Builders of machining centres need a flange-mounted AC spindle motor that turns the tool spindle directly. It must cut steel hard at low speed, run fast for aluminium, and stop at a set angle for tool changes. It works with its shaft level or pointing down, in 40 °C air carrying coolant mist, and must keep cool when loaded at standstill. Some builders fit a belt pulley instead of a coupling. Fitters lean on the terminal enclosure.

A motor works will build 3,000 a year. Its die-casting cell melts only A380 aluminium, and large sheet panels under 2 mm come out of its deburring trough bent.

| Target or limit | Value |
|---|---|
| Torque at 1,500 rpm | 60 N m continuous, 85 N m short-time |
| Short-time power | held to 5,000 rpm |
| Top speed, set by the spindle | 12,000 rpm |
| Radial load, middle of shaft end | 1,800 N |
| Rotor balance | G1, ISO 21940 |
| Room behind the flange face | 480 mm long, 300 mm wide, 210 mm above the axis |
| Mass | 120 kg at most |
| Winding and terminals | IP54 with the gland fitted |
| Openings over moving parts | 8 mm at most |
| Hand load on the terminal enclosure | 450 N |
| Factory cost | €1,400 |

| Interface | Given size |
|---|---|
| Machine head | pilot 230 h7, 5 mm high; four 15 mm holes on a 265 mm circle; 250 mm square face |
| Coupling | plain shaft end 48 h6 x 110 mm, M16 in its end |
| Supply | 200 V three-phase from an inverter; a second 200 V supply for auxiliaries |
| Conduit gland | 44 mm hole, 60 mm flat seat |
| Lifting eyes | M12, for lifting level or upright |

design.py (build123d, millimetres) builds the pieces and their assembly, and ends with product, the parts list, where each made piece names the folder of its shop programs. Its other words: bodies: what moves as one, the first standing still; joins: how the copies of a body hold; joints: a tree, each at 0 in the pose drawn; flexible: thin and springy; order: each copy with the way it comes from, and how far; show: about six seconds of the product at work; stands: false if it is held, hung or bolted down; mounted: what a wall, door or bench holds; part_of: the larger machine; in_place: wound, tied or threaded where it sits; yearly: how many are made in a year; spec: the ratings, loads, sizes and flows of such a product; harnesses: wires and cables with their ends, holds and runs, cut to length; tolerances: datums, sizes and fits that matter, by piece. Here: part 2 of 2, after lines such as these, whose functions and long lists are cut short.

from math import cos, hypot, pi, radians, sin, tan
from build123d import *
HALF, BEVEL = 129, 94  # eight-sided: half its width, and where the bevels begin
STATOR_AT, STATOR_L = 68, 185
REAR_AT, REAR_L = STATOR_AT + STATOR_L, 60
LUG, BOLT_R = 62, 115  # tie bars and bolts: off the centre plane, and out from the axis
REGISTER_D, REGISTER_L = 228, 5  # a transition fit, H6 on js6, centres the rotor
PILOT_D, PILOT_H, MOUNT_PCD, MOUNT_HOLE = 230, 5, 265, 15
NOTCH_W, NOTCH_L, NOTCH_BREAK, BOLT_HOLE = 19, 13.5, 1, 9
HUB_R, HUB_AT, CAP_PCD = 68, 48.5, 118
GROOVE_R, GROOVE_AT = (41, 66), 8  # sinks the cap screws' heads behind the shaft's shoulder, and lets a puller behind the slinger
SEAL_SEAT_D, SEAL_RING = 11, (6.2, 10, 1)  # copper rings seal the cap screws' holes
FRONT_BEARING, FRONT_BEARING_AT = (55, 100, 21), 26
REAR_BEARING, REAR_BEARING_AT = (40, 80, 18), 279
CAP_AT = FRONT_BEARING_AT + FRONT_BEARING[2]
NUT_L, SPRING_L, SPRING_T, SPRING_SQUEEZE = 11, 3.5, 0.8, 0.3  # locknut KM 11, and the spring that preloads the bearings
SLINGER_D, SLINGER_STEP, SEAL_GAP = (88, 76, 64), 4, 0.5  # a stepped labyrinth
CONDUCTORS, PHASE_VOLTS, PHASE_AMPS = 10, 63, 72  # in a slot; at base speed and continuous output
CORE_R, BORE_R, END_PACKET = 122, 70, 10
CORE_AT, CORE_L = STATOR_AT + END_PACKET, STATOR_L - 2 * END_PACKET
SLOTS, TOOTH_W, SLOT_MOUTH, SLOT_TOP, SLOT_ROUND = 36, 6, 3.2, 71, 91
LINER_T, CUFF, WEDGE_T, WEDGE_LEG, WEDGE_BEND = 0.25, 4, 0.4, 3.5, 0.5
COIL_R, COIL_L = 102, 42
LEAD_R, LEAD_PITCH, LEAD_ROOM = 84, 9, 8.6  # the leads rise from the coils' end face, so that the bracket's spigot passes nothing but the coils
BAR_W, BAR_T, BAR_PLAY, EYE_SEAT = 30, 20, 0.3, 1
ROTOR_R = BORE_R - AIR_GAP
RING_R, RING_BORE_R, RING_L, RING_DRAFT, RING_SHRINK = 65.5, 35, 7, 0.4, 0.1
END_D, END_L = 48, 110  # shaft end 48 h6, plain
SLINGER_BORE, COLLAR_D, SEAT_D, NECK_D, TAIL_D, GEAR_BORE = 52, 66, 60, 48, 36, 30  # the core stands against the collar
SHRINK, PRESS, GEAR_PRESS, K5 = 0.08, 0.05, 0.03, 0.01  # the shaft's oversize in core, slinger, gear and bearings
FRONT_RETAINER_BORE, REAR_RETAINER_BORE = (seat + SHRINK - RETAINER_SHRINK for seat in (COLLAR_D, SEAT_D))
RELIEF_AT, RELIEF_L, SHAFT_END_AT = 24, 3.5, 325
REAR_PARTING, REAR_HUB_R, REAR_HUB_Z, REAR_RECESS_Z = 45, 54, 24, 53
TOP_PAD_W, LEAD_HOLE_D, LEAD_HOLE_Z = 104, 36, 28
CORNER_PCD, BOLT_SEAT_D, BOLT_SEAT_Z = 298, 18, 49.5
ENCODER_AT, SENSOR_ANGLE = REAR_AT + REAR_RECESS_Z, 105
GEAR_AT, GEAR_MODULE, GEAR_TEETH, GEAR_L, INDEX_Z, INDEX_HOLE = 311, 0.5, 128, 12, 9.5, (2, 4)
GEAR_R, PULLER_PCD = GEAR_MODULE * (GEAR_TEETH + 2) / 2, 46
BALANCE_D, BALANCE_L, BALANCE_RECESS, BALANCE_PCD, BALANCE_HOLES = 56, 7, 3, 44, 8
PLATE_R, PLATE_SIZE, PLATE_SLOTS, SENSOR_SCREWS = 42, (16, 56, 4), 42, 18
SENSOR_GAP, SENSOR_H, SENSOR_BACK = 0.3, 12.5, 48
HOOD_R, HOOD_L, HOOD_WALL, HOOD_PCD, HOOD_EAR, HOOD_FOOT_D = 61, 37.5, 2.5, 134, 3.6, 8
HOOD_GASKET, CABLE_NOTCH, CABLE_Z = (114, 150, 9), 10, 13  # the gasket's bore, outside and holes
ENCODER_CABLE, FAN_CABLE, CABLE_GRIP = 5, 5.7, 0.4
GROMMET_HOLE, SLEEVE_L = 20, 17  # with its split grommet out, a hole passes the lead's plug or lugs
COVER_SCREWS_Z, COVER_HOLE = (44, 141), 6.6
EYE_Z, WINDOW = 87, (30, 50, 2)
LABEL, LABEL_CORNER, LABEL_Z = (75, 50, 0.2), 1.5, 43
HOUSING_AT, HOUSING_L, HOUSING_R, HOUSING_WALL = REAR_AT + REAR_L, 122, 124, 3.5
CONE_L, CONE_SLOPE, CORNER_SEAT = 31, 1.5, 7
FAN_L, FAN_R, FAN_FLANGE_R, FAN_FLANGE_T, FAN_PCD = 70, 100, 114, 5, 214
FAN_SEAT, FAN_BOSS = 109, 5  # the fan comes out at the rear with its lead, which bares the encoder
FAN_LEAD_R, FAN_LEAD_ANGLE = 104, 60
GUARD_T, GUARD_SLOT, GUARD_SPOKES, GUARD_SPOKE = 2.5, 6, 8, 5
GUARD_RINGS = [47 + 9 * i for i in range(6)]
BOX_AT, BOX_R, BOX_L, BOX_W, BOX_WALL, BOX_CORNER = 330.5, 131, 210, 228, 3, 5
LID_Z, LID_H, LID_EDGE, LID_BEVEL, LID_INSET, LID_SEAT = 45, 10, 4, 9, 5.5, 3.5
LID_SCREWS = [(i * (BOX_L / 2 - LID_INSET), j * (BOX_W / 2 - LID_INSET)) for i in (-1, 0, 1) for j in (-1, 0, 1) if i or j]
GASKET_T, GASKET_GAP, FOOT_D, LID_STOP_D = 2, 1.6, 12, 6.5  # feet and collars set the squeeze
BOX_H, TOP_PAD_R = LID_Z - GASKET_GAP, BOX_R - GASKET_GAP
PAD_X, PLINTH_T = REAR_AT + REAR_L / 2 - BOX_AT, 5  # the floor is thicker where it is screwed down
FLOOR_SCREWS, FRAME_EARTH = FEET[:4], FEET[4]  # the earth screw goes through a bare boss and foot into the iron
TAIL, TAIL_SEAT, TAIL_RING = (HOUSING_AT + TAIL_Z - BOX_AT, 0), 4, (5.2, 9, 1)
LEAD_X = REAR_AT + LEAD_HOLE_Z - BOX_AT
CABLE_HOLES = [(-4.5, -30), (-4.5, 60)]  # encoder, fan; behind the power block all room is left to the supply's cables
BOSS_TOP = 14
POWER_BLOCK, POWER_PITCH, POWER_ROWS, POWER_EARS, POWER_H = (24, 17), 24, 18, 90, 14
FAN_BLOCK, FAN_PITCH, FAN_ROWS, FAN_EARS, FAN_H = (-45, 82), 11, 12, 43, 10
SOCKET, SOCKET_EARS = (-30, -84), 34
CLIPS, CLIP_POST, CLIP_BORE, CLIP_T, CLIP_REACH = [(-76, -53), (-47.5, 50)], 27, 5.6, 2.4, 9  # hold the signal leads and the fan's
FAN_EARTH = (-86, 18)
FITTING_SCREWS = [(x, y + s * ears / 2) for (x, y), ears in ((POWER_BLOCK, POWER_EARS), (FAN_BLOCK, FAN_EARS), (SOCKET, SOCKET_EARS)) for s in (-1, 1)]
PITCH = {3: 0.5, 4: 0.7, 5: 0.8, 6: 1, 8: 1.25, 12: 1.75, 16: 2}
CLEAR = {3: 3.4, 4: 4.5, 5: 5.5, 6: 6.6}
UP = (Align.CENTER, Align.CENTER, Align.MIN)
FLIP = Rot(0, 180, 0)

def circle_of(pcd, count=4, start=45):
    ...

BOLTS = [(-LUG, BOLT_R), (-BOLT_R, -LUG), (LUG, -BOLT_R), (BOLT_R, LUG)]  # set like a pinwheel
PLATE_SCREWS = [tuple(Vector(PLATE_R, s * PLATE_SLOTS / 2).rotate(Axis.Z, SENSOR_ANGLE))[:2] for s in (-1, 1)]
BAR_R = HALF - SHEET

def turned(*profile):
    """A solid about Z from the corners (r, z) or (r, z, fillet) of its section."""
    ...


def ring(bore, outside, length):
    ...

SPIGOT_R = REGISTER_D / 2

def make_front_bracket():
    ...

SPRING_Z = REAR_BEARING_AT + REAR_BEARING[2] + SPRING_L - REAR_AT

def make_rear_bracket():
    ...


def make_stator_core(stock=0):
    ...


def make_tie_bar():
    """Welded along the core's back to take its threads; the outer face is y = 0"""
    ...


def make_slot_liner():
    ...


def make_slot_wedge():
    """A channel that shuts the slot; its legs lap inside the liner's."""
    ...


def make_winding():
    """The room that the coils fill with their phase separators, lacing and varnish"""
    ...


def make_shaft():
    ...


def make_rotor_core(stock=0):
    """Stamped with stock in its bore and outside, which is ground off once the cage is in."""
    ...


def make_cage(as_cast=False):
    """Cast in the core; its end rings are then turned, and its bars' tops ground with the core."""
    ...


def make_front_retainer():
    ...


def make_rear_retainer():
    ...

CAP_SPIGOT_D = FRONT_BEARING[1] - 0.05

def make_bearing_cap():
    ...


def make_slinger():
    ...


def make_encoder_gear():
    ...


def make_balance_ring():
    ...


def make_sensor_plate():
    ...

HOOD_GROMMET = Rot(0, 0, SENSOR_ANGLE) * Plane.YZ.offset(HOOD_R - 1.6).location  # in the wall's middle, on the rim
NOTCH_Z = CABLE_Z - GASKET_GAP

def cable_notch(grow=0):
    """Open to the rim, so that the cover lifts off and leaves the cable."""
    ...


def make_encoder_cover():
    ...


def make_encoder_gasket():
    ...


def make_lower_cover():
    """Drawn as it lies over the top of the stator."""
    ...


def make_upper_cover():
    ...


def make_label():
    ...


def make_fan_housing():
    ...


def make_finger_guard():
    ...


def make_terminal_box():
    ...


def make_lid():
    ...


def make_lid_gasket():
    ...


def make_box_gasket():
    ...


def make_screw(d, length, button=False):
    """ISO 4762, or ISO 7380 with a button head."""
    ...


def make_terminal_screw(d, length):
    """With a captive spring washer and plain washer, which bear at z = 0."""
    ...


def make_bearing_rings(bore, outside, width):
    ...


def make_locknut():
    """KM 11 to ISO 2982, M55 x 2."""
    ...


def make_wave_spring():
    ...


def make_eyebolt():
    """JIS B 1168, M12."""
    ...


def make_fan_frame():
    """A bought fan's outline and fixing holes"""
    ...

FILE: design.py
def make_fan_impeller():
    with BuildPart() as part:
        with PolarLocations(60, 7), Locations(Rot(-40, 0, 0)):
            Box(80, 56, 2)
        Cylinder(FAN_R - 5, 46, mode=Mode.INTERSECT)
        add(turned((0, -23), (44, -23, 6), (44, 23), (0, 23)))
        with Locations((0, 0, -15)):
            Cylinder(25.05, 40, align=UP, mode=Mode.SUBTRACT)
    return part.part


def terminal_screws(pitch, rows):
    return [(s * rows / 2, i * pitch) for s in (-1, 1) for i in (-1, 0, 1)]


def make_terminal_block(d, pitch, rows, ears, high):
    """Three poles along Y, each with two screws, between barriers."""
    with BuildPart() as part:
        Box(2 * rows, ears + 10, 5, align=UP)
        Box(2 * rows, 3 * pitch, high, align=UP)
        with GridLocations(0, pitch, 1, 4):
            Box(2 * rows, d / 3, high + 2 * d, align=UP)
        with GridLocations(0, ears, 1, 2):
            Hole(CLEAR[4] / 2)
        with Locations([(x, y, high) for x, y in terminal_screws(pitch, rows)]):
            Hole(d / 2, high - 1)
    return part.part


SOCKET_SIZE, SOCKET_AXIS, SOCKET_MOUTHS = (24, 16, 27), 21, [(-4, 12.9), (8, 3.9)]  # encoder, thermistor: place and width


def make_encoder_socket():
    with BuildPart() as part:
        Box(SOCKET_EARS + 10, 12, 5, align=UP)
        Box(*SOCKET_SIZE, align=UP)
        with GridLocations(SOCKET_EARS, 0, 2, 1):
            Hole(CLEAR[4] / 2)
        for x, width in SOCKET_MOUTHS:  # take the drive's plugs from the cable entry's side
            with Locations((x, -SOCKET_SIZE[1] / 2, SOCKET_AXIS)):
                Box(width, 12, 6.9, mode=Mode.SUBTRACT)
    return part.part


def make_sensor():
    with BuildPart() as part:
        with Locations((GEAR_R + SENSOR_GAP - PLATE_R, 0, 0)):
            Box(SENSOR_BACK - GEAR_R - SENSOR_GAP, 26, SENSOR_H, align=(Align.MIN, Align.CENTER, Align.MIN))
        with GridLocations(0, SENSOR_SCREWS, 1, 2):
            Hole(CLEAR[3] / 2)
    return part.part


def make_grommet():
    """It slides into the encoder cover's notch, and stands on the gasket."""
    with BuildPart() as part:
        for grow, z, length in ((2, -2.7, 1.5), (0.3, -1.2, 2.4), (2, 1.2, 1.5)):
            with BuildSketch(Plane.XY.offset(z)):
                add(cable_notch(grow))
            extrude(amount=length)
        with Locations((0, NOTCH_Z)):
            Hole((ENCODER_CABLE - CABLE_GRIP) / 2)
    return part.part


def make_sleeve_grommet(cable):
    """It snaps into the box's floor, and its sleeve stops the hole in the fan housing."""
    bore, hole, lip, end = (cable - CABLE_GRIP) / 2, GROMMET_HOLE / 2, BOX_WALL + 1.5, SLEEVE_L - 1.5
    return turned((bore, -1.5), (hole + 2, -1.5, 0.7), (hole + 2, 0), (hole, 0), (hole, BOX_WALL), (hole + 0.8, BOX_WALL), (hole - 0.7, lip), (hole - 1, end),
                  (hole - 3, end), (bore, lip))


def make_cable_clip():
    with BuildPart() as part:
        Box(2 * CLIP_REACH - 4, 10, CLIP_T, align=UP)
        Hole(CLEAR[4] / 2)
        with Locations(Location((-CLIP_REACH, 5, CLIP_BORE / 2), (90, 0, 0))):
            add(ring(CLIP_BORE, CLIP_BORE + CLIP_T, 10))
            Cylinder(CLIP_BORE / 2, 10, align=UP, mode=Mode.SUBTRACT)
    return part.part


def make_thermistor():
    with BuildPart() as part:
        Box(12, 4, 3, align=UP)
    return part.part


# Places in the product

def at(z, x=0, y=0):
    """On the motor's axis z behind the flange; x is across, away from the viewer, and y up."""
    return Plane((z, x, HALF + y), x_dir=(0, 1, 0), z_dir=(1, 0, 0)).location


def in_box(x=0, y=0, z=0):
    return Pos(BOX_AT + x, y, HALF + BOX_R + z)


BOLT_WASHER, THIN_WASHER, TOOTHED_WASHER = 1.6, 0.8, 0.5  # toothed washers earth the lid through its paint
HOOD_AT = ENCODER_AT + GASKET_GAP
SENSOR_PLACE = at(ENCODER_AT) * Rot(0, 0, SENSOR_ANGLE) * Pos(PLATE_R, 0, 0)
FAN_AT = HOUSING_AT + FAN_SEAT + FAN_FLANGE_T
POWER_PLACE, FAN_BLOCK_PLACE = in_box(*POWER_BLOCK, BOSS_TOP), in_box(*FAN_BLOCK, BOSS_TOP)
SOCKET_PLACE = in_box(*SOCKET, BOSS_TOP) * Rot(0, 0, 90)
CLIP_PLACES = [in_box(x, y, CLIP_POST) * Rot(0, 0, a) for (x, y), a in zip(CLIPS, (0, -90))]
COVER_SEATS = [at(STATOR_AT + z, s * HALF, y) * Rot(0, 90 * s, 0) for y in (LUG, -LUG) for s in (-1, 1) for z in COVER_SCREWS_Z]
ENCODER_SEATS = [at(ENCODER_AT + z, x, y) for z, places in ((PLATE_SIZE[2], PLATE_SCREWS), (GASKET_GAP + HOOD_EAR, circle_of(HOOD_PCD, 2, 0))) for x, y in places]
THERMISTOR_PLACE = at(CORE_AT + CORE_L + COIL_L, -30, 83)

if __name__ == "__main__":
    tie_bar, liner, wedge, eyebolt = make_tie_bar(), make_slot_liner(), make_slot_wedge(), make_eyebolt()
    front_inner, front_outer = make_bearing_rings(*FRONT_BEARING)
    rear_inner, rear_outer = make_bearing_rings(*REAR_BEARING)
    m8_washer, m5, m6 = ring(8.4, 16, BOLT_WASHER), make_screw(5, 12), make_screw(6, 16)
    assembly = Compound(children=[
        at(0) * make_front_bracket(),  # Front bracket-1
        at(REAR_AT) * make_rear_bracket(),  # Rear bracket-1
        at(STATOR_AT) * make_stator_core(),  # Stator core-1
        *[at(STATOR_AT) * Rot(0, 0, a) * Pos(x, BAR_R, 0) * tie_bar for x in (-LUG, LUG) for a in range(0, 360, 90)],  # Tie bar
        *[at(CORE_AT - CUFF) * place * liner for place in PolarLocations(0, SLOTS)],  # Slot liner
        *[at(CORE_AT - CUFF) * place * wedge for place in PolarLocations(0, SLOTS)],  # Slot wedge
        at(CORE_AT) * make_winding(),  # Winding-1
        THERMISTOR_PLACE * make_thermistor(),  # Thermistor-1
        *[at(NOTCH_L, x, y) * FLIP * m8_washer for x, y in BOLTS],  # M8 washer
        *[at(REAR_AT + BOLT_SEAT_Z, x, y) * m8_washer for x, y in BOLTS],  # M8 washer
        *[at(NOTCH_L - BOLT_WASHER, x, y) * FLIP * make_screw(8, 70) for x, y in BOLTS],  # Bracket bolt
        *[at(REAR_AT + BOLT_SEAT_Z + BOLT_WASHER, x, y) * make_screw(8, 70) for x, y in BOLTS],  # Bracket bolt
        at(0) * make_shaft(),  # Shaft-1
        at(CORE_AT) * make_rotor_core(),  # Rotor core-1
        at(CORE_AT) * make_cage(),  # Cage-1
        at(CORE_AT) * FLIP * make_front_retainer(),  # Front retainer-1
        at(CORE_AT + CORE_L) * make_rear_retainer(),  # Rear retainer-1
        at(FRONT_BEARING_AT) * front_inner,  # Front bearing inner-1
        at(FRONT_BEARING_AT) * front_outer,  # Front bearing outer-1
        at(REAR_BEARING_AT) * rear_inner,  # Rear bearing inner-1
        at(REAR_BEARING_AT) * rear_outer,  # Rear bearing outer-1
        at(FRONT_BEARING_AT - NUT_L) * make_locknut(),  # Locknut, thread lock-1
        at(CAP_AT) * make_bearing_cap(),  # Bearing cap-1
        *[at(GROOVE_AT, x, y) * ring(*SEAL_RING) for x, y in circle_of(CAP_PCD)],  # Sealing ring
        *[at(GROOVE_AT, x, y) * FLIP * make_screw(6, 50) for x, y in circle_of(CAP_PCD)],  # Cap screw, thread lock
        at(0) * make_slinger(),  # Slinger-1
        at(REAR_AT + SPRING_Z) * FLIP * make_wave_spring(),  # Wave spring-1
        at(GEAR_AT) * make_encoder_gear(),  # Encoder gear-1
        at(GEAR_AT + GEAR_L) * make_balance_ring(),  # Balance ring-1
        at(GEAR_AT + GEAR_L + BALANCE_L) * m8_washer,  # M8 washer-9
        at(GEAR_AT + GEAR_L + BALANCE_L + BOLT_WASHER) * make_screw(8, 20),  # Centre screw, thread lock-1
        SENSOR_PLACE * make_sensor_plate(),  # Sensor plate-1
        SENSOR_PLACE * Pos(0, 0, PLATE_SIZE[2]) * make_sensor(),  # Encoder sensor-1
        *[SENSOR_PLACE * Pos(0, s * SENSOR_SCREWS / 2, PLATE_SIZE[2] + SENSOR_H) * make_screw(3, 16) for s in (-1, 1)],  # Sensor screw, thread lock
        at(ENCODER_AT) * make_encoder_gasket(),  # Encoder gasket-1
        at(HOOD_AT) * make_encoder_cover(),  # Encoder cover-1
        *[seat * ring(4.3, 9, THIN_WASHER) for seat in ENCODER_SEATS],  # M4 washer
        *[seat * Pos(0, 0, THIN_WASHER) * make_screw(4, 12) for seat in ENCODER_SEATS],  # Encoder screw, thread lock
        at(HOOD_AT) * HOOD_GROMMET * make_grommet(),  # Grommet-1
        at(STATOR_AT) * make_upper_cover(),  # Upper cover-1
        at(STATOR_AT) * Rot(0, 0, 180) * make_lower_cover(),  # Lower cover-1
        *[seat * ring(5.5, 12, THIN_WASHER) for seat in COVER_SEATS],  # Cover washer
        *[seat * Pos(0, 0, THIN_WASHER) * m5 for seat in COVER_SEATS],  # Cover screw, thread lock
        *[Location((STATOR_AT + EYE_Z, y, HALF + BAR_R - EYE_SEAT), (0, 0, a)) * eyebolt for y, a in ((-LUG, 88), (LUG, 35))],  # Eyebolt
        Location((STATOR_AT + LABEL_Z, 0, 2 * HALF), (0, 0, 90)) * make_label(),  # Label-1
        at(HOUSING_AT) * make_fan_housing(),  # Fan housing-1
        *[at(HOUSING_AT + CORNER_SEAT, x, y) * m6 for x, y in circle_of(CORNER_PCD)],  # Housing screw, thread lock
        at(FAN_AT) * make_fan_frame(),  # Fan frame-1
        at(FAN_AT - 39) * make_fan_impeller(),  # Fan impeller-1
        at(FAN_AT) * make_finger_guard(),  # Finger guard-1
        *[at(FAN_AT + GUARD_T, x, y) * make_screw(5, 16, button=True) for x, y in circle_of(FAN_PCD)],  # Fan screw, thread lock
        in_box(PAD_X, 0, TOP_PAD_R - BOX_R) * make_box_gasket(),  # Box gasket-1
        in_box() * make_terminal_box(),  # Terminal box-1
        *[in_box(x, y, PLINTH_T) * m6 for x, y in FLOOR_SCREWS],  # Housing screw, thread lock
        in_box(*TAIL, TAIL_SEAT) * ring(*TAIL_RING),  # Tail sealing ring-1
        in_box(*TAIL, TAIL_SEAT + TAIL_RING[2]) * make_screw(5, 16, button=True),  # Fan screw, thread lock-5
        in_box(*CABLE_HOLES[0], BOX_WALL) * FLIP * make_sleeve_grommet(ENCODER_CABLE),  # Sleeve grommet-1
        in_box(*CABLE_HOLES[1], BOX_WALL) * FLIP * make_sleeve_grommet(FAN_CABLE),  # Fan grommet-1
        POWER_PLACE * make_terminal_block(6, POWER_PITCH, POWER_ROWS, POWER_EARS, POWER_H),  # Power terminal block-1
        *[POWER_PLACE * Pos(x, y, POWER_H) * make_terminal_screw(6, 12) for x, y in terminal_screws(POWER_PITCH, POWER_ROWS)],  # Power terminal screw
        FAN_BLOCK_PLACE * make_terminal_block(4, FAN_PITCH, FAN_ROWS, FAN_EARS, FAN_H),  # Fan terminal block-1
        *[FAN_BLOCK_PLACE * Pos(x, y, FAN_H) * make_terminal_screw(4, 10) for x, y in terminal_screws(FAN_PITCH, FAN_ROWS)],  # Fan terminal screw
        SOCKET_PLACE * make_encoder_socket(),  # Encoder socket-1
        *[in_box(x, y, BOSS_TOP + 5) * make_screw(4, 12, button=True) for x, y in FITTING_SCREWS],  # Box screw, thread lock
        *[place * make_cable_clip() for place in CLIP_PLACES],  # Cable clip
        *[in_box(x, y, CLIP_POST + CLIP_T) * make_screw(4, 12, button=True) for x, y in CLIPS],  # Box screw, thread lock
        in_box(*FRAME_EARTH, BOSS_TOP) * make_terminal_screw(6, 30),  # Earth screw-1
        in_box(*FAN_EARTH, BOSS_TOP) * make_terminal_screw(5, 10),  # Fan earth screw-1
        in_box(0, 0, BOX_H) * make_lid_gasket(),  # Lid gasket-1
        in_box(0, 0, LID_Z) * make_lid(),  # Lid-1
        *[in_box(x, y, LID_Z + LID_SEAT) * ring(4.3, 8, TOOTHED_WASHER) for x, y in LID_SCREWS],  # Toothed washer
        *[in_box(x, y, LID_Z + LID_SEAT + TOOTHED_WASHER) * make_screw(4, 12, button=True) for x, y in LID_SCREWS],  # Box screw, thread lock
    ])


def named(piece, *numbers):
    return [f"{piece}-{n}" for n in range(numbers[0], numbers[-1] + 1)]


def made(name, material, finish, **more):
    return {name: {"folder": name.lower().replace(" ", "_"), "material": material, "finish": finish, **more}}


def thread(d, start, end, male=False, pitch=None):
    return {"male": male, "d": d, "pitch": pitch or PITCH[d], "from": start, "to": end}


def fit(d, z, size, position=None, ra=3.2):
    return {"at": [d / 2, 0, z], "size": size, "ra": ra, **({"position": position} if position else {})}


def terminal_screw(d, length):
    return {"bought": f"socket screw M{d} x {length} with captive spring and plain washers", "material": "steel", "finish": "zinc steel",
            "threads": [thread(d, [0, 0, 0], [0, 0, 0.45 * d - length], True)]}


def bearing(number, sizes):
    return {"bought": f"ball bearing {number} ZZ C3 P5, {' x '.join(map(str, sizes))}, high-speed grade with resin cage and spindle grease, 13,000 rpm",
            "material": "bearing steel 100Cr6", "finish": "steel"}


def rubber(name):
    return {"bought": name, "material": "rubber NBR", "finish": "black rubber"}


def block_threads(d, pitch, rows, high):
    return [thread(d, [x, y, high], [x, y, 1]) for x, y in terminal_screws(pitch, rows)]


BLACK, FAN = "#17181b paint", "axial fan 200 x 70 with flange 228, 200 V three-phase 70 W, with thermal protector and cable"
FORE, AFT, ABOVE, BELOW, NEAR, FAR = [-1, 0, 0], [1, 0, 0], [0, 0, 1], [0, 0, -1], [0, -1, 0], [0, 1, 0]


def put(copies, way=None, travel=None):
    return {"put": copies if isinstance(copies, list) else [copies], **({"from": way, "travel": travel} if way else {})}


def spot(place, x=0, y=0, z=0):
    return list((place * Pos(x, y, z)).position)


RADIAL = [0, cos(radians(SENSOR_ANGLE)), sin(radians(SENSOR_ANGLE))]
MOTOR_LEADS = [
    {"name": f"Lead {phase}", "after": "Cable clip-1",
     "ends": {"coil": {"on": "Winding-1", "by": "lead", "at": spot(at(CORE_AT + CORE_L + COIL_L + LEAD_ROOM / 2, LEAD_PITCH * i, LEAD_R)), "out": ABOVE},
              "lug": {"on": f"Power terminal screw-{i + 2}", "by": "ring M6", "at": spot(POWER_PLACE, -POWER_ROWS / 2, i * POWER_PITCH, POWER_H), "out": FORE, "row": ABOVE}},
     "runs": [["coil", length, spot(in_box(LEAD_X + 4, LEAD_PITCH * i, 0)), "lug"]],
     "wires": [[phase, "coil.1", "lug.1", f"16 mm2 silicone {colour}", PHASE_AMPS]]}
    for i, phase, colour, length in ((-1, "U", "red", 115), (0, "V", "white", 120), (1, "W", "blue", 125))]
SIGNAL_LEADS = {
    "name": "Encoder and thermistor", "after": "Cable clip-1",
    "ends": {"head": {"on": "Encoder sensor-1", "by": "lead", "at": spot(SENSOR_PLACE, SENSOR_BACK - PLATE_R, 0, CABLE_Z), "out": RADIAL},
             "ntc": {"on": "Thermistor-1", "by": "lead", "at": spot(THERMISTOR_PLACE, 0, 2, 1.5), "out": ABOVE, "row": FAR, "pitch": 1.5},
             **{name: {"on": "Encoder socket-1", "by": f"Micro-Fit {ways}", "at": spot(SOCKET_PLACE, x, SOCKET_SIZE[1] / 2, SOCKET_AXIS), "out": FORE, "row": FAR}
                for name, ways, (x, _) in zip(("plug", "pair"), ("2x4", "2x1"), SOCKET_MOUTHS)}},
    "holds": {"floor": {"by": "Sleeve grommet-1", "at": spot(in_box(*CABLE_HOLES[0], 1.5)), "along": ABOVE},
              "post": {"by": "Cable clip-1", "at": spot(CLIP_PLACES[0], -CLIP_REACH, 0, CLIP_BORE / 2), "along": NEAR}},
    "runs": [["head", 88, spot(at(HOOD_AT) * HOOD_GROMMET, y=NOTCH_Z), "floor", 125, spot(in_box(-35, -28, 30)), "post", 60, "plug"], ["post", 55, "pair"],
             {"via": ["ntc", 130, spot(at(REAR_AT + LEAD_HOLE_Z - 3, -18, COIL_R + 2)), spot(in_box(LEAD_X - 11, -6, 0)), spot(in_box(LEAD_X - 24, -16, 20)), "post"],
              "cover": "white sleeve"}],
    "wires": [["MT1", "ntc.1", "pair.1", "AWG24 PTFE yellow", 0.01], ["MT2", "ntc.2", "pair.2", "AWG24 PTFE yellow", 0.01]],
    "cables": [{"kind": "6x0.14 screened cable", "d": ENCODER_CABLE, "from": "head", "to": "plug", "cores": [
        ["+5V", "1", "1", "red", 0.2], ["0V", "2", "2", "black", 0.2], ["RQ+", "3", "3", "green", 0.02], ["RQ-", "4", "4", "white", 0.02],
        ["SD+", "5", "7", "blue", 0.02], ["SD-", "6", "8", "grey", 0.02], ["FG", "7", "5", "screen"]]}]}  # the screen goes on to the drive's earth
FAN_PHASES = [(-1, "BU", "red", 32), (0, "BV", "white", 34), (1, "BW", "black", 46)]
FAN_LEADS = {  # long enough to be threaded while the fan is held behind its housing
    "name": "Fan", "after": "Cable clip-1",
    "ends": {"fan": {"on": "Fan frame-1", "by": "lead", "at": spot(at(FAN_AT - FAN_L) * Rot(0, 0, FAN_LEAD_ANGLE), FAN_LEAD_R), "out": FORE},
             "strip": {"by": "strip", "at": spot(CLIP_PLACES[1], -CLIP_REACH, -22, CLIP_BORE / 2), "along": FORE},
             **{net: {"on": f"Fan terminal screw-{i + 2}", "by": "ring M4", "at": spot(FAN_BLOCK_PLACE, -FAN_ROWS / 2, i * FAN_PITCH, FAN_H), "out": FORE, "row": ABOVE}
                for i, net, _, _ in FAN_PHASES},
             "earth": {"on": "Fan earth screw-1", "by": "ring M5", "at": spot(in_box(*FAN_EARTH, BOSS_TOP)), "out": FAR, "row": ABOVE}},
    "holds": {"floor": {"by": "Fan grommet-1", "at": spot(in_box(*CABLE_HOLES[1], 1.5)), "along": ABOVE},
              "post": {"by": "Cable clip-2", "at": spot(CLIP_PLACES[1], -CLIP_REACH, 0, CLIP_BORE / 2), "along": FORE}},
    "runs": [["fan", 61, "floor", 60, "post", 22, "strip"], ["strip", 43, "earth"], *[["strip", length, net] for _, net, _, length in FAN_PHASES]],
    "cables": [{"kind": "4x0.5 silicone cable", "d": FAN_CABLE, "from": "fan", "to": "strip", "cores": [
        *[[net, str(i + 2), str(i + 2), colour, 0.3] for i, net, colour, _ in FAN_PHASES], ["PE", "4", "4", "green-yellow"]]}],
    "wires": [*[[net, f"strip.{i + 2}", f"{net}.1", f"AWG20 silicone {colour}", 0.3] for i, net, colour, _ in FAN_PHASES],
              ["PE", "strip.4", "earth.1", "AWG20 silicone green-yellow"]]}
RETAINERS = ["Front retainer-1", "Rear retainer-1"]

product = {
    "name": "AC spindle motor",
    "yearly": 3000,
    "pieces": {
        **made("Front bracket", "cast iron", BLACK), **made("Rear bracket", "cast iron", BLACK),
        **made("Stator core", "electrical steel M270-35A", BLACK), **made("Tie bar", "mild steel S235", BLACK),
        **made("Slot liner", "aramid paper", "#e8dfc4 plastic"), **made("Slot wedge", "aramid paper", "#e8dfc4 plastic"),
        **made("Winding", "copper winding", "copper"),
        **made("Shaft", "alloy steel 42CrMo4", "steel", threads=[thread(55, [0, 0, 3 * SLINGER_STEP], [0, 0, RELIEF_AT], True, 2)]),
        **made("Rotor core", "electrical steel M270-35A", "steel"),
        **made("Cage", "aluminium A380", "aluminium"),
        **made("Front retainer", "stainless steel 304", "steel"), **made("Rear retainer", "stainless steel 304", "steel"), **made("Bearing cap", "steel C45", "blackened steel"),
        **made("Slinger", "steel C45", "blackened steel"), **made("Encoder gear", "steel C45", "steel"), **made("Balance ring", "steel C45", "steel"),
        **made("Sensor plate", "mild steel S235", "zinc steel"), **made("Encoder cover", "aluminium A380", "aluminium"),
        **made("Upper cover", "steel DC01", BLACK), **made("Lower cover", "steel DC01", BLACK), **made("Label", "polyester film", "white plastic"),
        **made("Fan housing", "aluminium A380", BLACK), **made("Finger guard", "mild steel S235", BLACK),
        **made("Terminal box", "aluminium A380", BLACK), **made("Lid", "aluminium A380", BLACK),
        **made("Lid gasket", "rubber NBR", "black rubber"), **made("Box gasket", "rubber NBR", "black rubber"), **made("Encoder gasket", "rubber NBR", "black rubber"),
        "Front bearing inner": bearing(6211, FRONT_BEARING), "Front bearing outer": bearing(6211, FRONT_BEARING),
        "Rear bearing inner": bearing(6208, REAR_BEARING), "Rear bearing outer": bearing(6208, REAR_BEARING),
        "Locknut, thread lock": {"bought": "bearing locknut KM11, M55 x 2", "material": "steel", "finish": "steel", "threads": [thread(55, [0, 0, 0], [0, 0, NUT_L], pitch=2)]},
        "Wave spring": {"bought": "bearing preload wave spring 79 x 70 x 0.8, 6.3 high free, 215 N at 3.5", "material": "spring steel", "finish": "blackened steel", "flexible": True},
        "Eyebolt": {"bought": "eyebolt M12 JIS B 1168", "material": "steel", "finish": "zinc steel", "threads": [thread(12, [0, 0, 0], [0, 0, -22], True)]},
        "Fan frame": {"bought": FAN, "material": "aluminium", "finish": "black paint", "grams": 1400},
        "Fan impeller": {"bought": FAN, "material": "steel", "finish": "black paint", "grams": 600},
        "Encoder sensor": {"bought": "gear-tooth encoder head 5 V with index, module 0.5, with its cable", "material": "PBT", "finish": "green plastic", "grams": 20},
        "Thermistor": {"bought": "winding thermistor NTC 200 C, insulated for 2.5 kV, with PTFE leads", "material": "epoxy", "finish": "white plastic", "grams": 1},
        "Power terminal block": {"bought": "terminal block 3-way M6, 600 V 100 A", "material": "bakelite", "finish": "black plastic", "grams": 150,
                                 "threads": block_threads(6, POWER_PITCH, POWER_ROWS, POWER_H)},
        "Fan terminal block": {"bought": "terminal block 3-way M4, 250 V 15 A", "material": "bakelite", "finish": "black plastic", "grams": 25,
                               "threads": block_threads(4, FAN_PITCH, FAN_ROWS, FAN_H)},
        "Encoder socket": {"bought": "feed-through sockets Micro-Fit 2x4 and 2x1 on their foot", "material": "PA6", "finish": "white plastic", "grams": 15},
        "Cable clip": {"bought": "P-clip 5.6 for M4, 10 wide", "material": "PA6", "finish": "white plastic"},
        "Grommet": rubber("split slide-in grommet for notch 10, wall 2.5, cable 5"),
        "Sleeve grommet": rubber("split sleeve grommet for hole 20, wall 3, cable 5, 17 long"),
        "Fan grommet": rubber("split sleeve grommet for hole 20, wall 3, cable 5.7, 17 long"),
        "Bracket bolt": {"bought": "ISO4762 M8x70"}, "M8 washer": {"bought": "ISO7089 M8"}, "Centre screw, thread lock": {"bought": "ISO4762 M8x20"},
        "Cap screw, thread lock": {"bought": "ISO4762 M6x50"}, "Housing screw, thread lock": {"bought": "ISO4762 M6x16", "finish": "blackened steel"},
        "Sensor screw, thread lock": {"bought": "ISO4762 M3x16"}, "Encoder screw, thread lock": {"bought": "ISO4762 M4x12"}, "M4 washer": {"bought": "ISO7089 M4"},
        "Cover screw, thread lock": {"bought": "ISO4762 M5x12", "finish": "zinc steel"},
        "Cover washer": {"bought": "washer 5.5 x 12 x 0.8 JIS B 1256", "material": "steel", "finish": "zinc steel"},
        "Fan screw, thread lock": {"bought": "ISO7380 M5x16"}, "Box screw, thread lock": {"bought": "ISO7380 M4x12", "finish": "blackened steel"},
        "Power terminal screw": terminal_screw(6, 12), "Fan terminal screw": terminal_screw(4, 10), "Earth screw": terminal_screw(6, 30), "Fan earth screw": terminal_screw(5, 10),
        "Toothed washer": {"bought": "serrated lock washer DIN 6798 A 4.3", "material": "steel", "finish": "blackened steel"},
        "Tail sealing ring": {"bought": "copper sealing ring DIN 7603 A 5 x 9 x 1", "material": "copper", "finish": "copper"},
        "Sealing ring": {"bought": "copper sealing ring DIN 7603 A 6 x 10 x 1", "material": "copper", "finish": "copper"}},
    "bodies": {
        "frame": ["Front bracket-1"],
        "rotor": ["Shaft-1", "Rotor core-1", "Cage-1", *RETAINERS, "Front bearing inner-1", "Rear bearing inner-1", "Locknut, thread lock-1", "Slinger-1",
                  "Encoder gear-1", "Balance ring-1", "M8 washer-9", "Centre screw, thread lock-1"],
        "impeller": ["Fan impeller-1"]},
    "joins": [
        *[[bar, "Stator core-1", "weld"] for bar in named("Tie bar", 1, 8)],  # TIG seams along both sides
        *[[paper, "Stator core-1", "glue"] for paper in named("Slot liner", 1, SLOTS)],
        *[["Winding-1", held, "glue"] for held in [*named("Slot liner", 1, SLOTS), *named("Slot wedge", 1, SLOTS), "Thermistor-1"]],
        ["Label-1", "Upper cover-1", "glue"], ["Lid gasket-1", "Lid-1", "glue"], ["Encoder gasket-1", "Rear bracket-1", "glue"],  # self-adhesive
        ["Cage-1", "Rotor core-1", "overmould"],
        *[[cup, "Cage-1", "press"] for cup in RETAINERS],
        *[[hub, "Shaft-1", "press"] for hub in ("Rotor core-1", *RETAINERS, "Front bearing inner-1", "Rear bearing inner-1", "Slinger-1", "Encoder gear-1")],
        ["Sleeve grommet-1", "Terminal box-1", "snap"], ["Fan grommet-1", "Terminal box-1", "snap"]],
    "joints": [
        {"name": "spindle", "type": "hinge", "on": "frame", "moves": "rotor", "at": [FRONT_BEARING_AT, 0, HALF], "axis": AFT},
        {"name": "fan", "type": "hinge", "on": "frame", "moves": "impeller", "at": [FAN_AT - 39, 0, HALF], "axis": AFT}],
    "order": [
        {"group": "stator", "steps": [
            put("Stator core-1"), put(named("Tie bar", 1, 8), AFT, 200), put(named("Slot liner", 1, SLOTS), AFT, 200),
            {"put": ["Winding-1"], "in_place": "wound"}, put(named("Slot wedge", 1, SLOTS), AFT, 230), put("Thermistor-1", AFT, 20)]},
        {"group": "cast rotor", "steps": [put("Rotor core-1"), put("Cage-1", AFT, 200)]},
        {"group": "rotor", "steps": [
            put("Shaft-1"), put("@cast rotor", AFT, 280), put("Front retainer-1", FORE, 200), put("Rear retainer-1", AFT, 100), put("Bearing cap-1", FORE, 180),
            put(["Front bearing inner-1", "Front bearing outer-1"], FORE, 170), put("Locknut, thread lock-1", FORE, 150),
            put(["Rear bearing inner-1", "Rear bearing outer-1"], AFT, 60)]},
        put("Front bracket-1"), put("@rotor", AFT, 200), put(named("Sealing ring", 1, 4), FORE, 15), put(named("Cap screw, thread lock", 1, 4), FORE, 60),
        put("Slinger-1", FORE, 130),
        put("@stator", AFT, 300), put(named("M8 washer", 1, 4), FORE, 20), put(named("Bracket bolt", 1, 4), FORE, 90),
        put("Wave spring-1", AFT, 40), put("Rear bracket-1", AFT, 90), put(named("M8 washer", 5, 8), AFT, 20), put(named("Bracket bolt", 5, 8), AFT, 90),
        put("Encoder gear-1", AFT, 30), put("Balance ring-1", AFT, 20), put("M8 washer-9", AFT, 10), put("Centre screw, thread lock-1", AFT, 30),
        {"group": "sensor", "steps": [put("Sensor plate-1"), put("Encoder sensor-1", AFT, 20), put(named("Sensor screw, thread lock", 1, 2), AFT, 25)]},
        put("@sensor", AFT, 40), put(named("M4 washer", 1, 2), AFT, 30), put(named("Encoder screw, thread lock", 1, 2), AFT, 40),
        put("Encoder gasket-1", AFT, 50), put("Grommet-1", AFT, 40), put("Encoder cover-1", AFT, 50), put(named("M4 washer", 3, 4), AFT, 40), put(named("Encoder screw, thread lock", 3, 4), AFT, 40),
        put("Fan housing-1", AFT, 60), put(named("Housing screw, thread lock", 1, 4), AFT, 30),
        put(["Fan frame-1", "Fan impeller-1"], AFT, 90), put("Finger guard-1", AFT, 20), put(named("Fan screw, thread lock", 1, 4), AFT, 30),
        put("Upper cover-1", ABOVE, 100), put("Lower cover-1", BELOW, 100),

        put(named("Cover washer", 1, 2) + named("Cover washer", 5, 6), NEAR, 10), put(named("Cover screw, thread lock", 1, 2) + named("Cover screw, thread lock", 5, 6), NEAR, 20),
        put(named("Cover washer", 3, 4) + named("Cover washer", 7, 8), FAR, 10), put(named("Cover screw, thread lock", 3, 4) + named("Cover screw, thread lock", 7, 8), FAR, 20),
        {"group": "box", "steps": [
            put("Terminal box-1"), put(["Power terminal block-1", "Fan terminal block-1", "Encoder socket-1"], ABOVE, 50),
            put(named("Box screw, thread lock", 1, 6), ABOVE, 50)]},
        put("Box gasket-1", ABOVE, 20), put("@box", ABOVE, 60), put(named("Housing screw, thread lock", 5, 8), ABOVE, 70),
        put("Tail sealing ring-1", ABOVE, 50), put("Fan screw, thread lock-5", ABOVE, 60), put(["Sleeve grommet-1", "Fan grommet-1"], ABOVE, 60),
        put([*named("Power terminal screw", 1, 6), *named("Fan terminal screw", 1, 6), "Earth screw-1", "Fan earth screw-1"], ABOVE, 60),
        put(named("Cable clip", 1, 2), ABOVE, 30), put(named("Box screw, thread lock", 7, 8), ABOVE, 30),
        {"group": "lid", "steps": [put("Lid-1"), put("Lid gasket-1", BELOW, 10)]},
        put("@lid", ABOVE, 20), put(named("Toothed washer", 1, 8), ABOVE, 15), put(named("Box screw, thread lock", 9, 16), ABOVE, 25),
        put(named("Eyebolt", 1, 2), ABOVE, 40), put("Label-1", ABOVE, 10)],
    "harnesses": [*MOTOR_LEADS, SIGNAL_LEADS, FAN_LEADS],
    "show": [{"move": {"fan": 720}, "seconds": 1.5, "steady": True}, {"move": {"spindle": 1440, "fan": 2880}, "seconds": 4.5, "steady": True}],
    "spec": {
        # The watts are the shaft's short-time output, and IP54 holds only once the entry has its gland
        "volts": 200, "watts": 15000, "ip": 54, "rpm": 12000, "size": [545, 270, 315], "grams": 100000,
        "mates": [["Front bracket-1", "pilot 230 h7 x 5"], ["Front bracket-1", "PCD 265"], ["Shaft-1", "shaft 48 h6 x 110"],
                  ["Shaft-1", "M16"], ["Rear bracket-1", "M12"], ["Terminal box-1", "conduit gland in hole 44"]],
        "loads": [{"joint": "spindle", "newton_metres": 95}, {"on": "Shaft-1", "newtons": 2000, "way": BELOW, "at": [-END_L / 2, 0, HALF]},
                  {"on": "Lid-1", "newtons": 500, "way": BELOW, "at": spot(in_box(BOX_L / 2 - 15, 0, LID_Z + LID_H))}],
        "flows": [{"of": "air", "in": spot(at(STATOR_AT + 3, 102, 97)), "out": spot(at(FAN_AT + GUARD_T / 2) * Rot(0, 0, 180 / GUARD_SPOKES), GUARD_RINGS[3])}]},
    "tolerances": {
        "Front bracket": {"general": "ISO 2768-mK", "datums": [[120, 0, 0], [PILOT_D / 2, 0, -2]], "features": [
            fit(PILOT_D, -2, "h7"), fit(FRONT_BEARING[1], FRONT_BEARING_AT + 10, "H6", 0.02, 1.6), fit(REGISTER_D, STATOR_AT + 2, "js6", 0.03, 1.6)]},
        "Rear bracket": {"general": "ISO 2768-mK", "datums": [[120, 0, 0], [SPIGOT_R, 0, -2]], "features": [
            fit(REGISTER_D, -2, "js6", ra=1.6), fit(REAR_BEARING[1], REAR_HUB_Z + 10, "H6", 0.02, 1.6)]},
        "Stator core": {"datums": [[118, 0, 0], [SPIGOT_R, 0, 3]], "features": [
            fit(REGISTER_D, 3, "H6", ra=1.6), fit(REGISTER_D, STATOR_L - 3, "H6", 0.02, 1.6), {"at": [118, 0, STATOR_L], "place": 0.05},
            {"at": [0, 0, STATOR_L / 2], "d": 2 * BORE_R, "size": "H7", "position": 0.02}]},
        "Bearing cap": {"general": "ISO 2768-mK", "features": [fit(CAP_SPIGOT_D, 1, "h8")]},
        "Shaft": {"general": "ISO 2768-fH", "features": [
            fit(END_D, -END_L / 2, "h6", 0.02, 0.8), fit(FRONT_BEARING[0] + K5, FRONT_BEARING_AT + 10, "js5", 0.016, 0.4),
            fit(SEAT_D + SHRINK, CORE_AT + 50, "js6", 0.02, 0.8), fit(REAR_BEARING[0] + K5, REAR_BEARING_AT + 10, "js5", 0.016, 0.4),
            fit(COLLAR_D + SHRINK, CORE_AT - 14, "js6", 0.02, 0.8), fit(SLINGER_BORE + PRESS, 6, "js6", ra=0.8), fit(GEAR_BORE + GEAR_PRESS, GEAR_AT + 7, "js6", 0.02, 0.8)]},
        "Rotor core": {"features": [fit(SEAT_D, CORE_L / 2, "JS6"), {"at": [0, 0, CORE_L / 2], "d": 2 * ROTOR_R, "size": "h7", "position": 0.02}]},
        "Cage": {"features": [fit(2 * RING_R + RING_SHRINK, -3, "js7")]},
        **{f"{end} retainer": {"features": [fit(seat, 14, "JS6"), fit(2 * RING_R, 3, "JS7")]} for end, seat in (("Front", FRONT_RETAINER_BORE), ("Rear", REAR_RETAINER_BORE))},
        "Slinger": {"features": [fit(SLINGER_BORE, 6, "JS6")]}, "Encoder gear": {"features": [fit(GEAR_BORE, 6, "JS6")]}},
    "stands": False, "mounted": ["Front bracket-1"], "part_of": "machining centre",
}
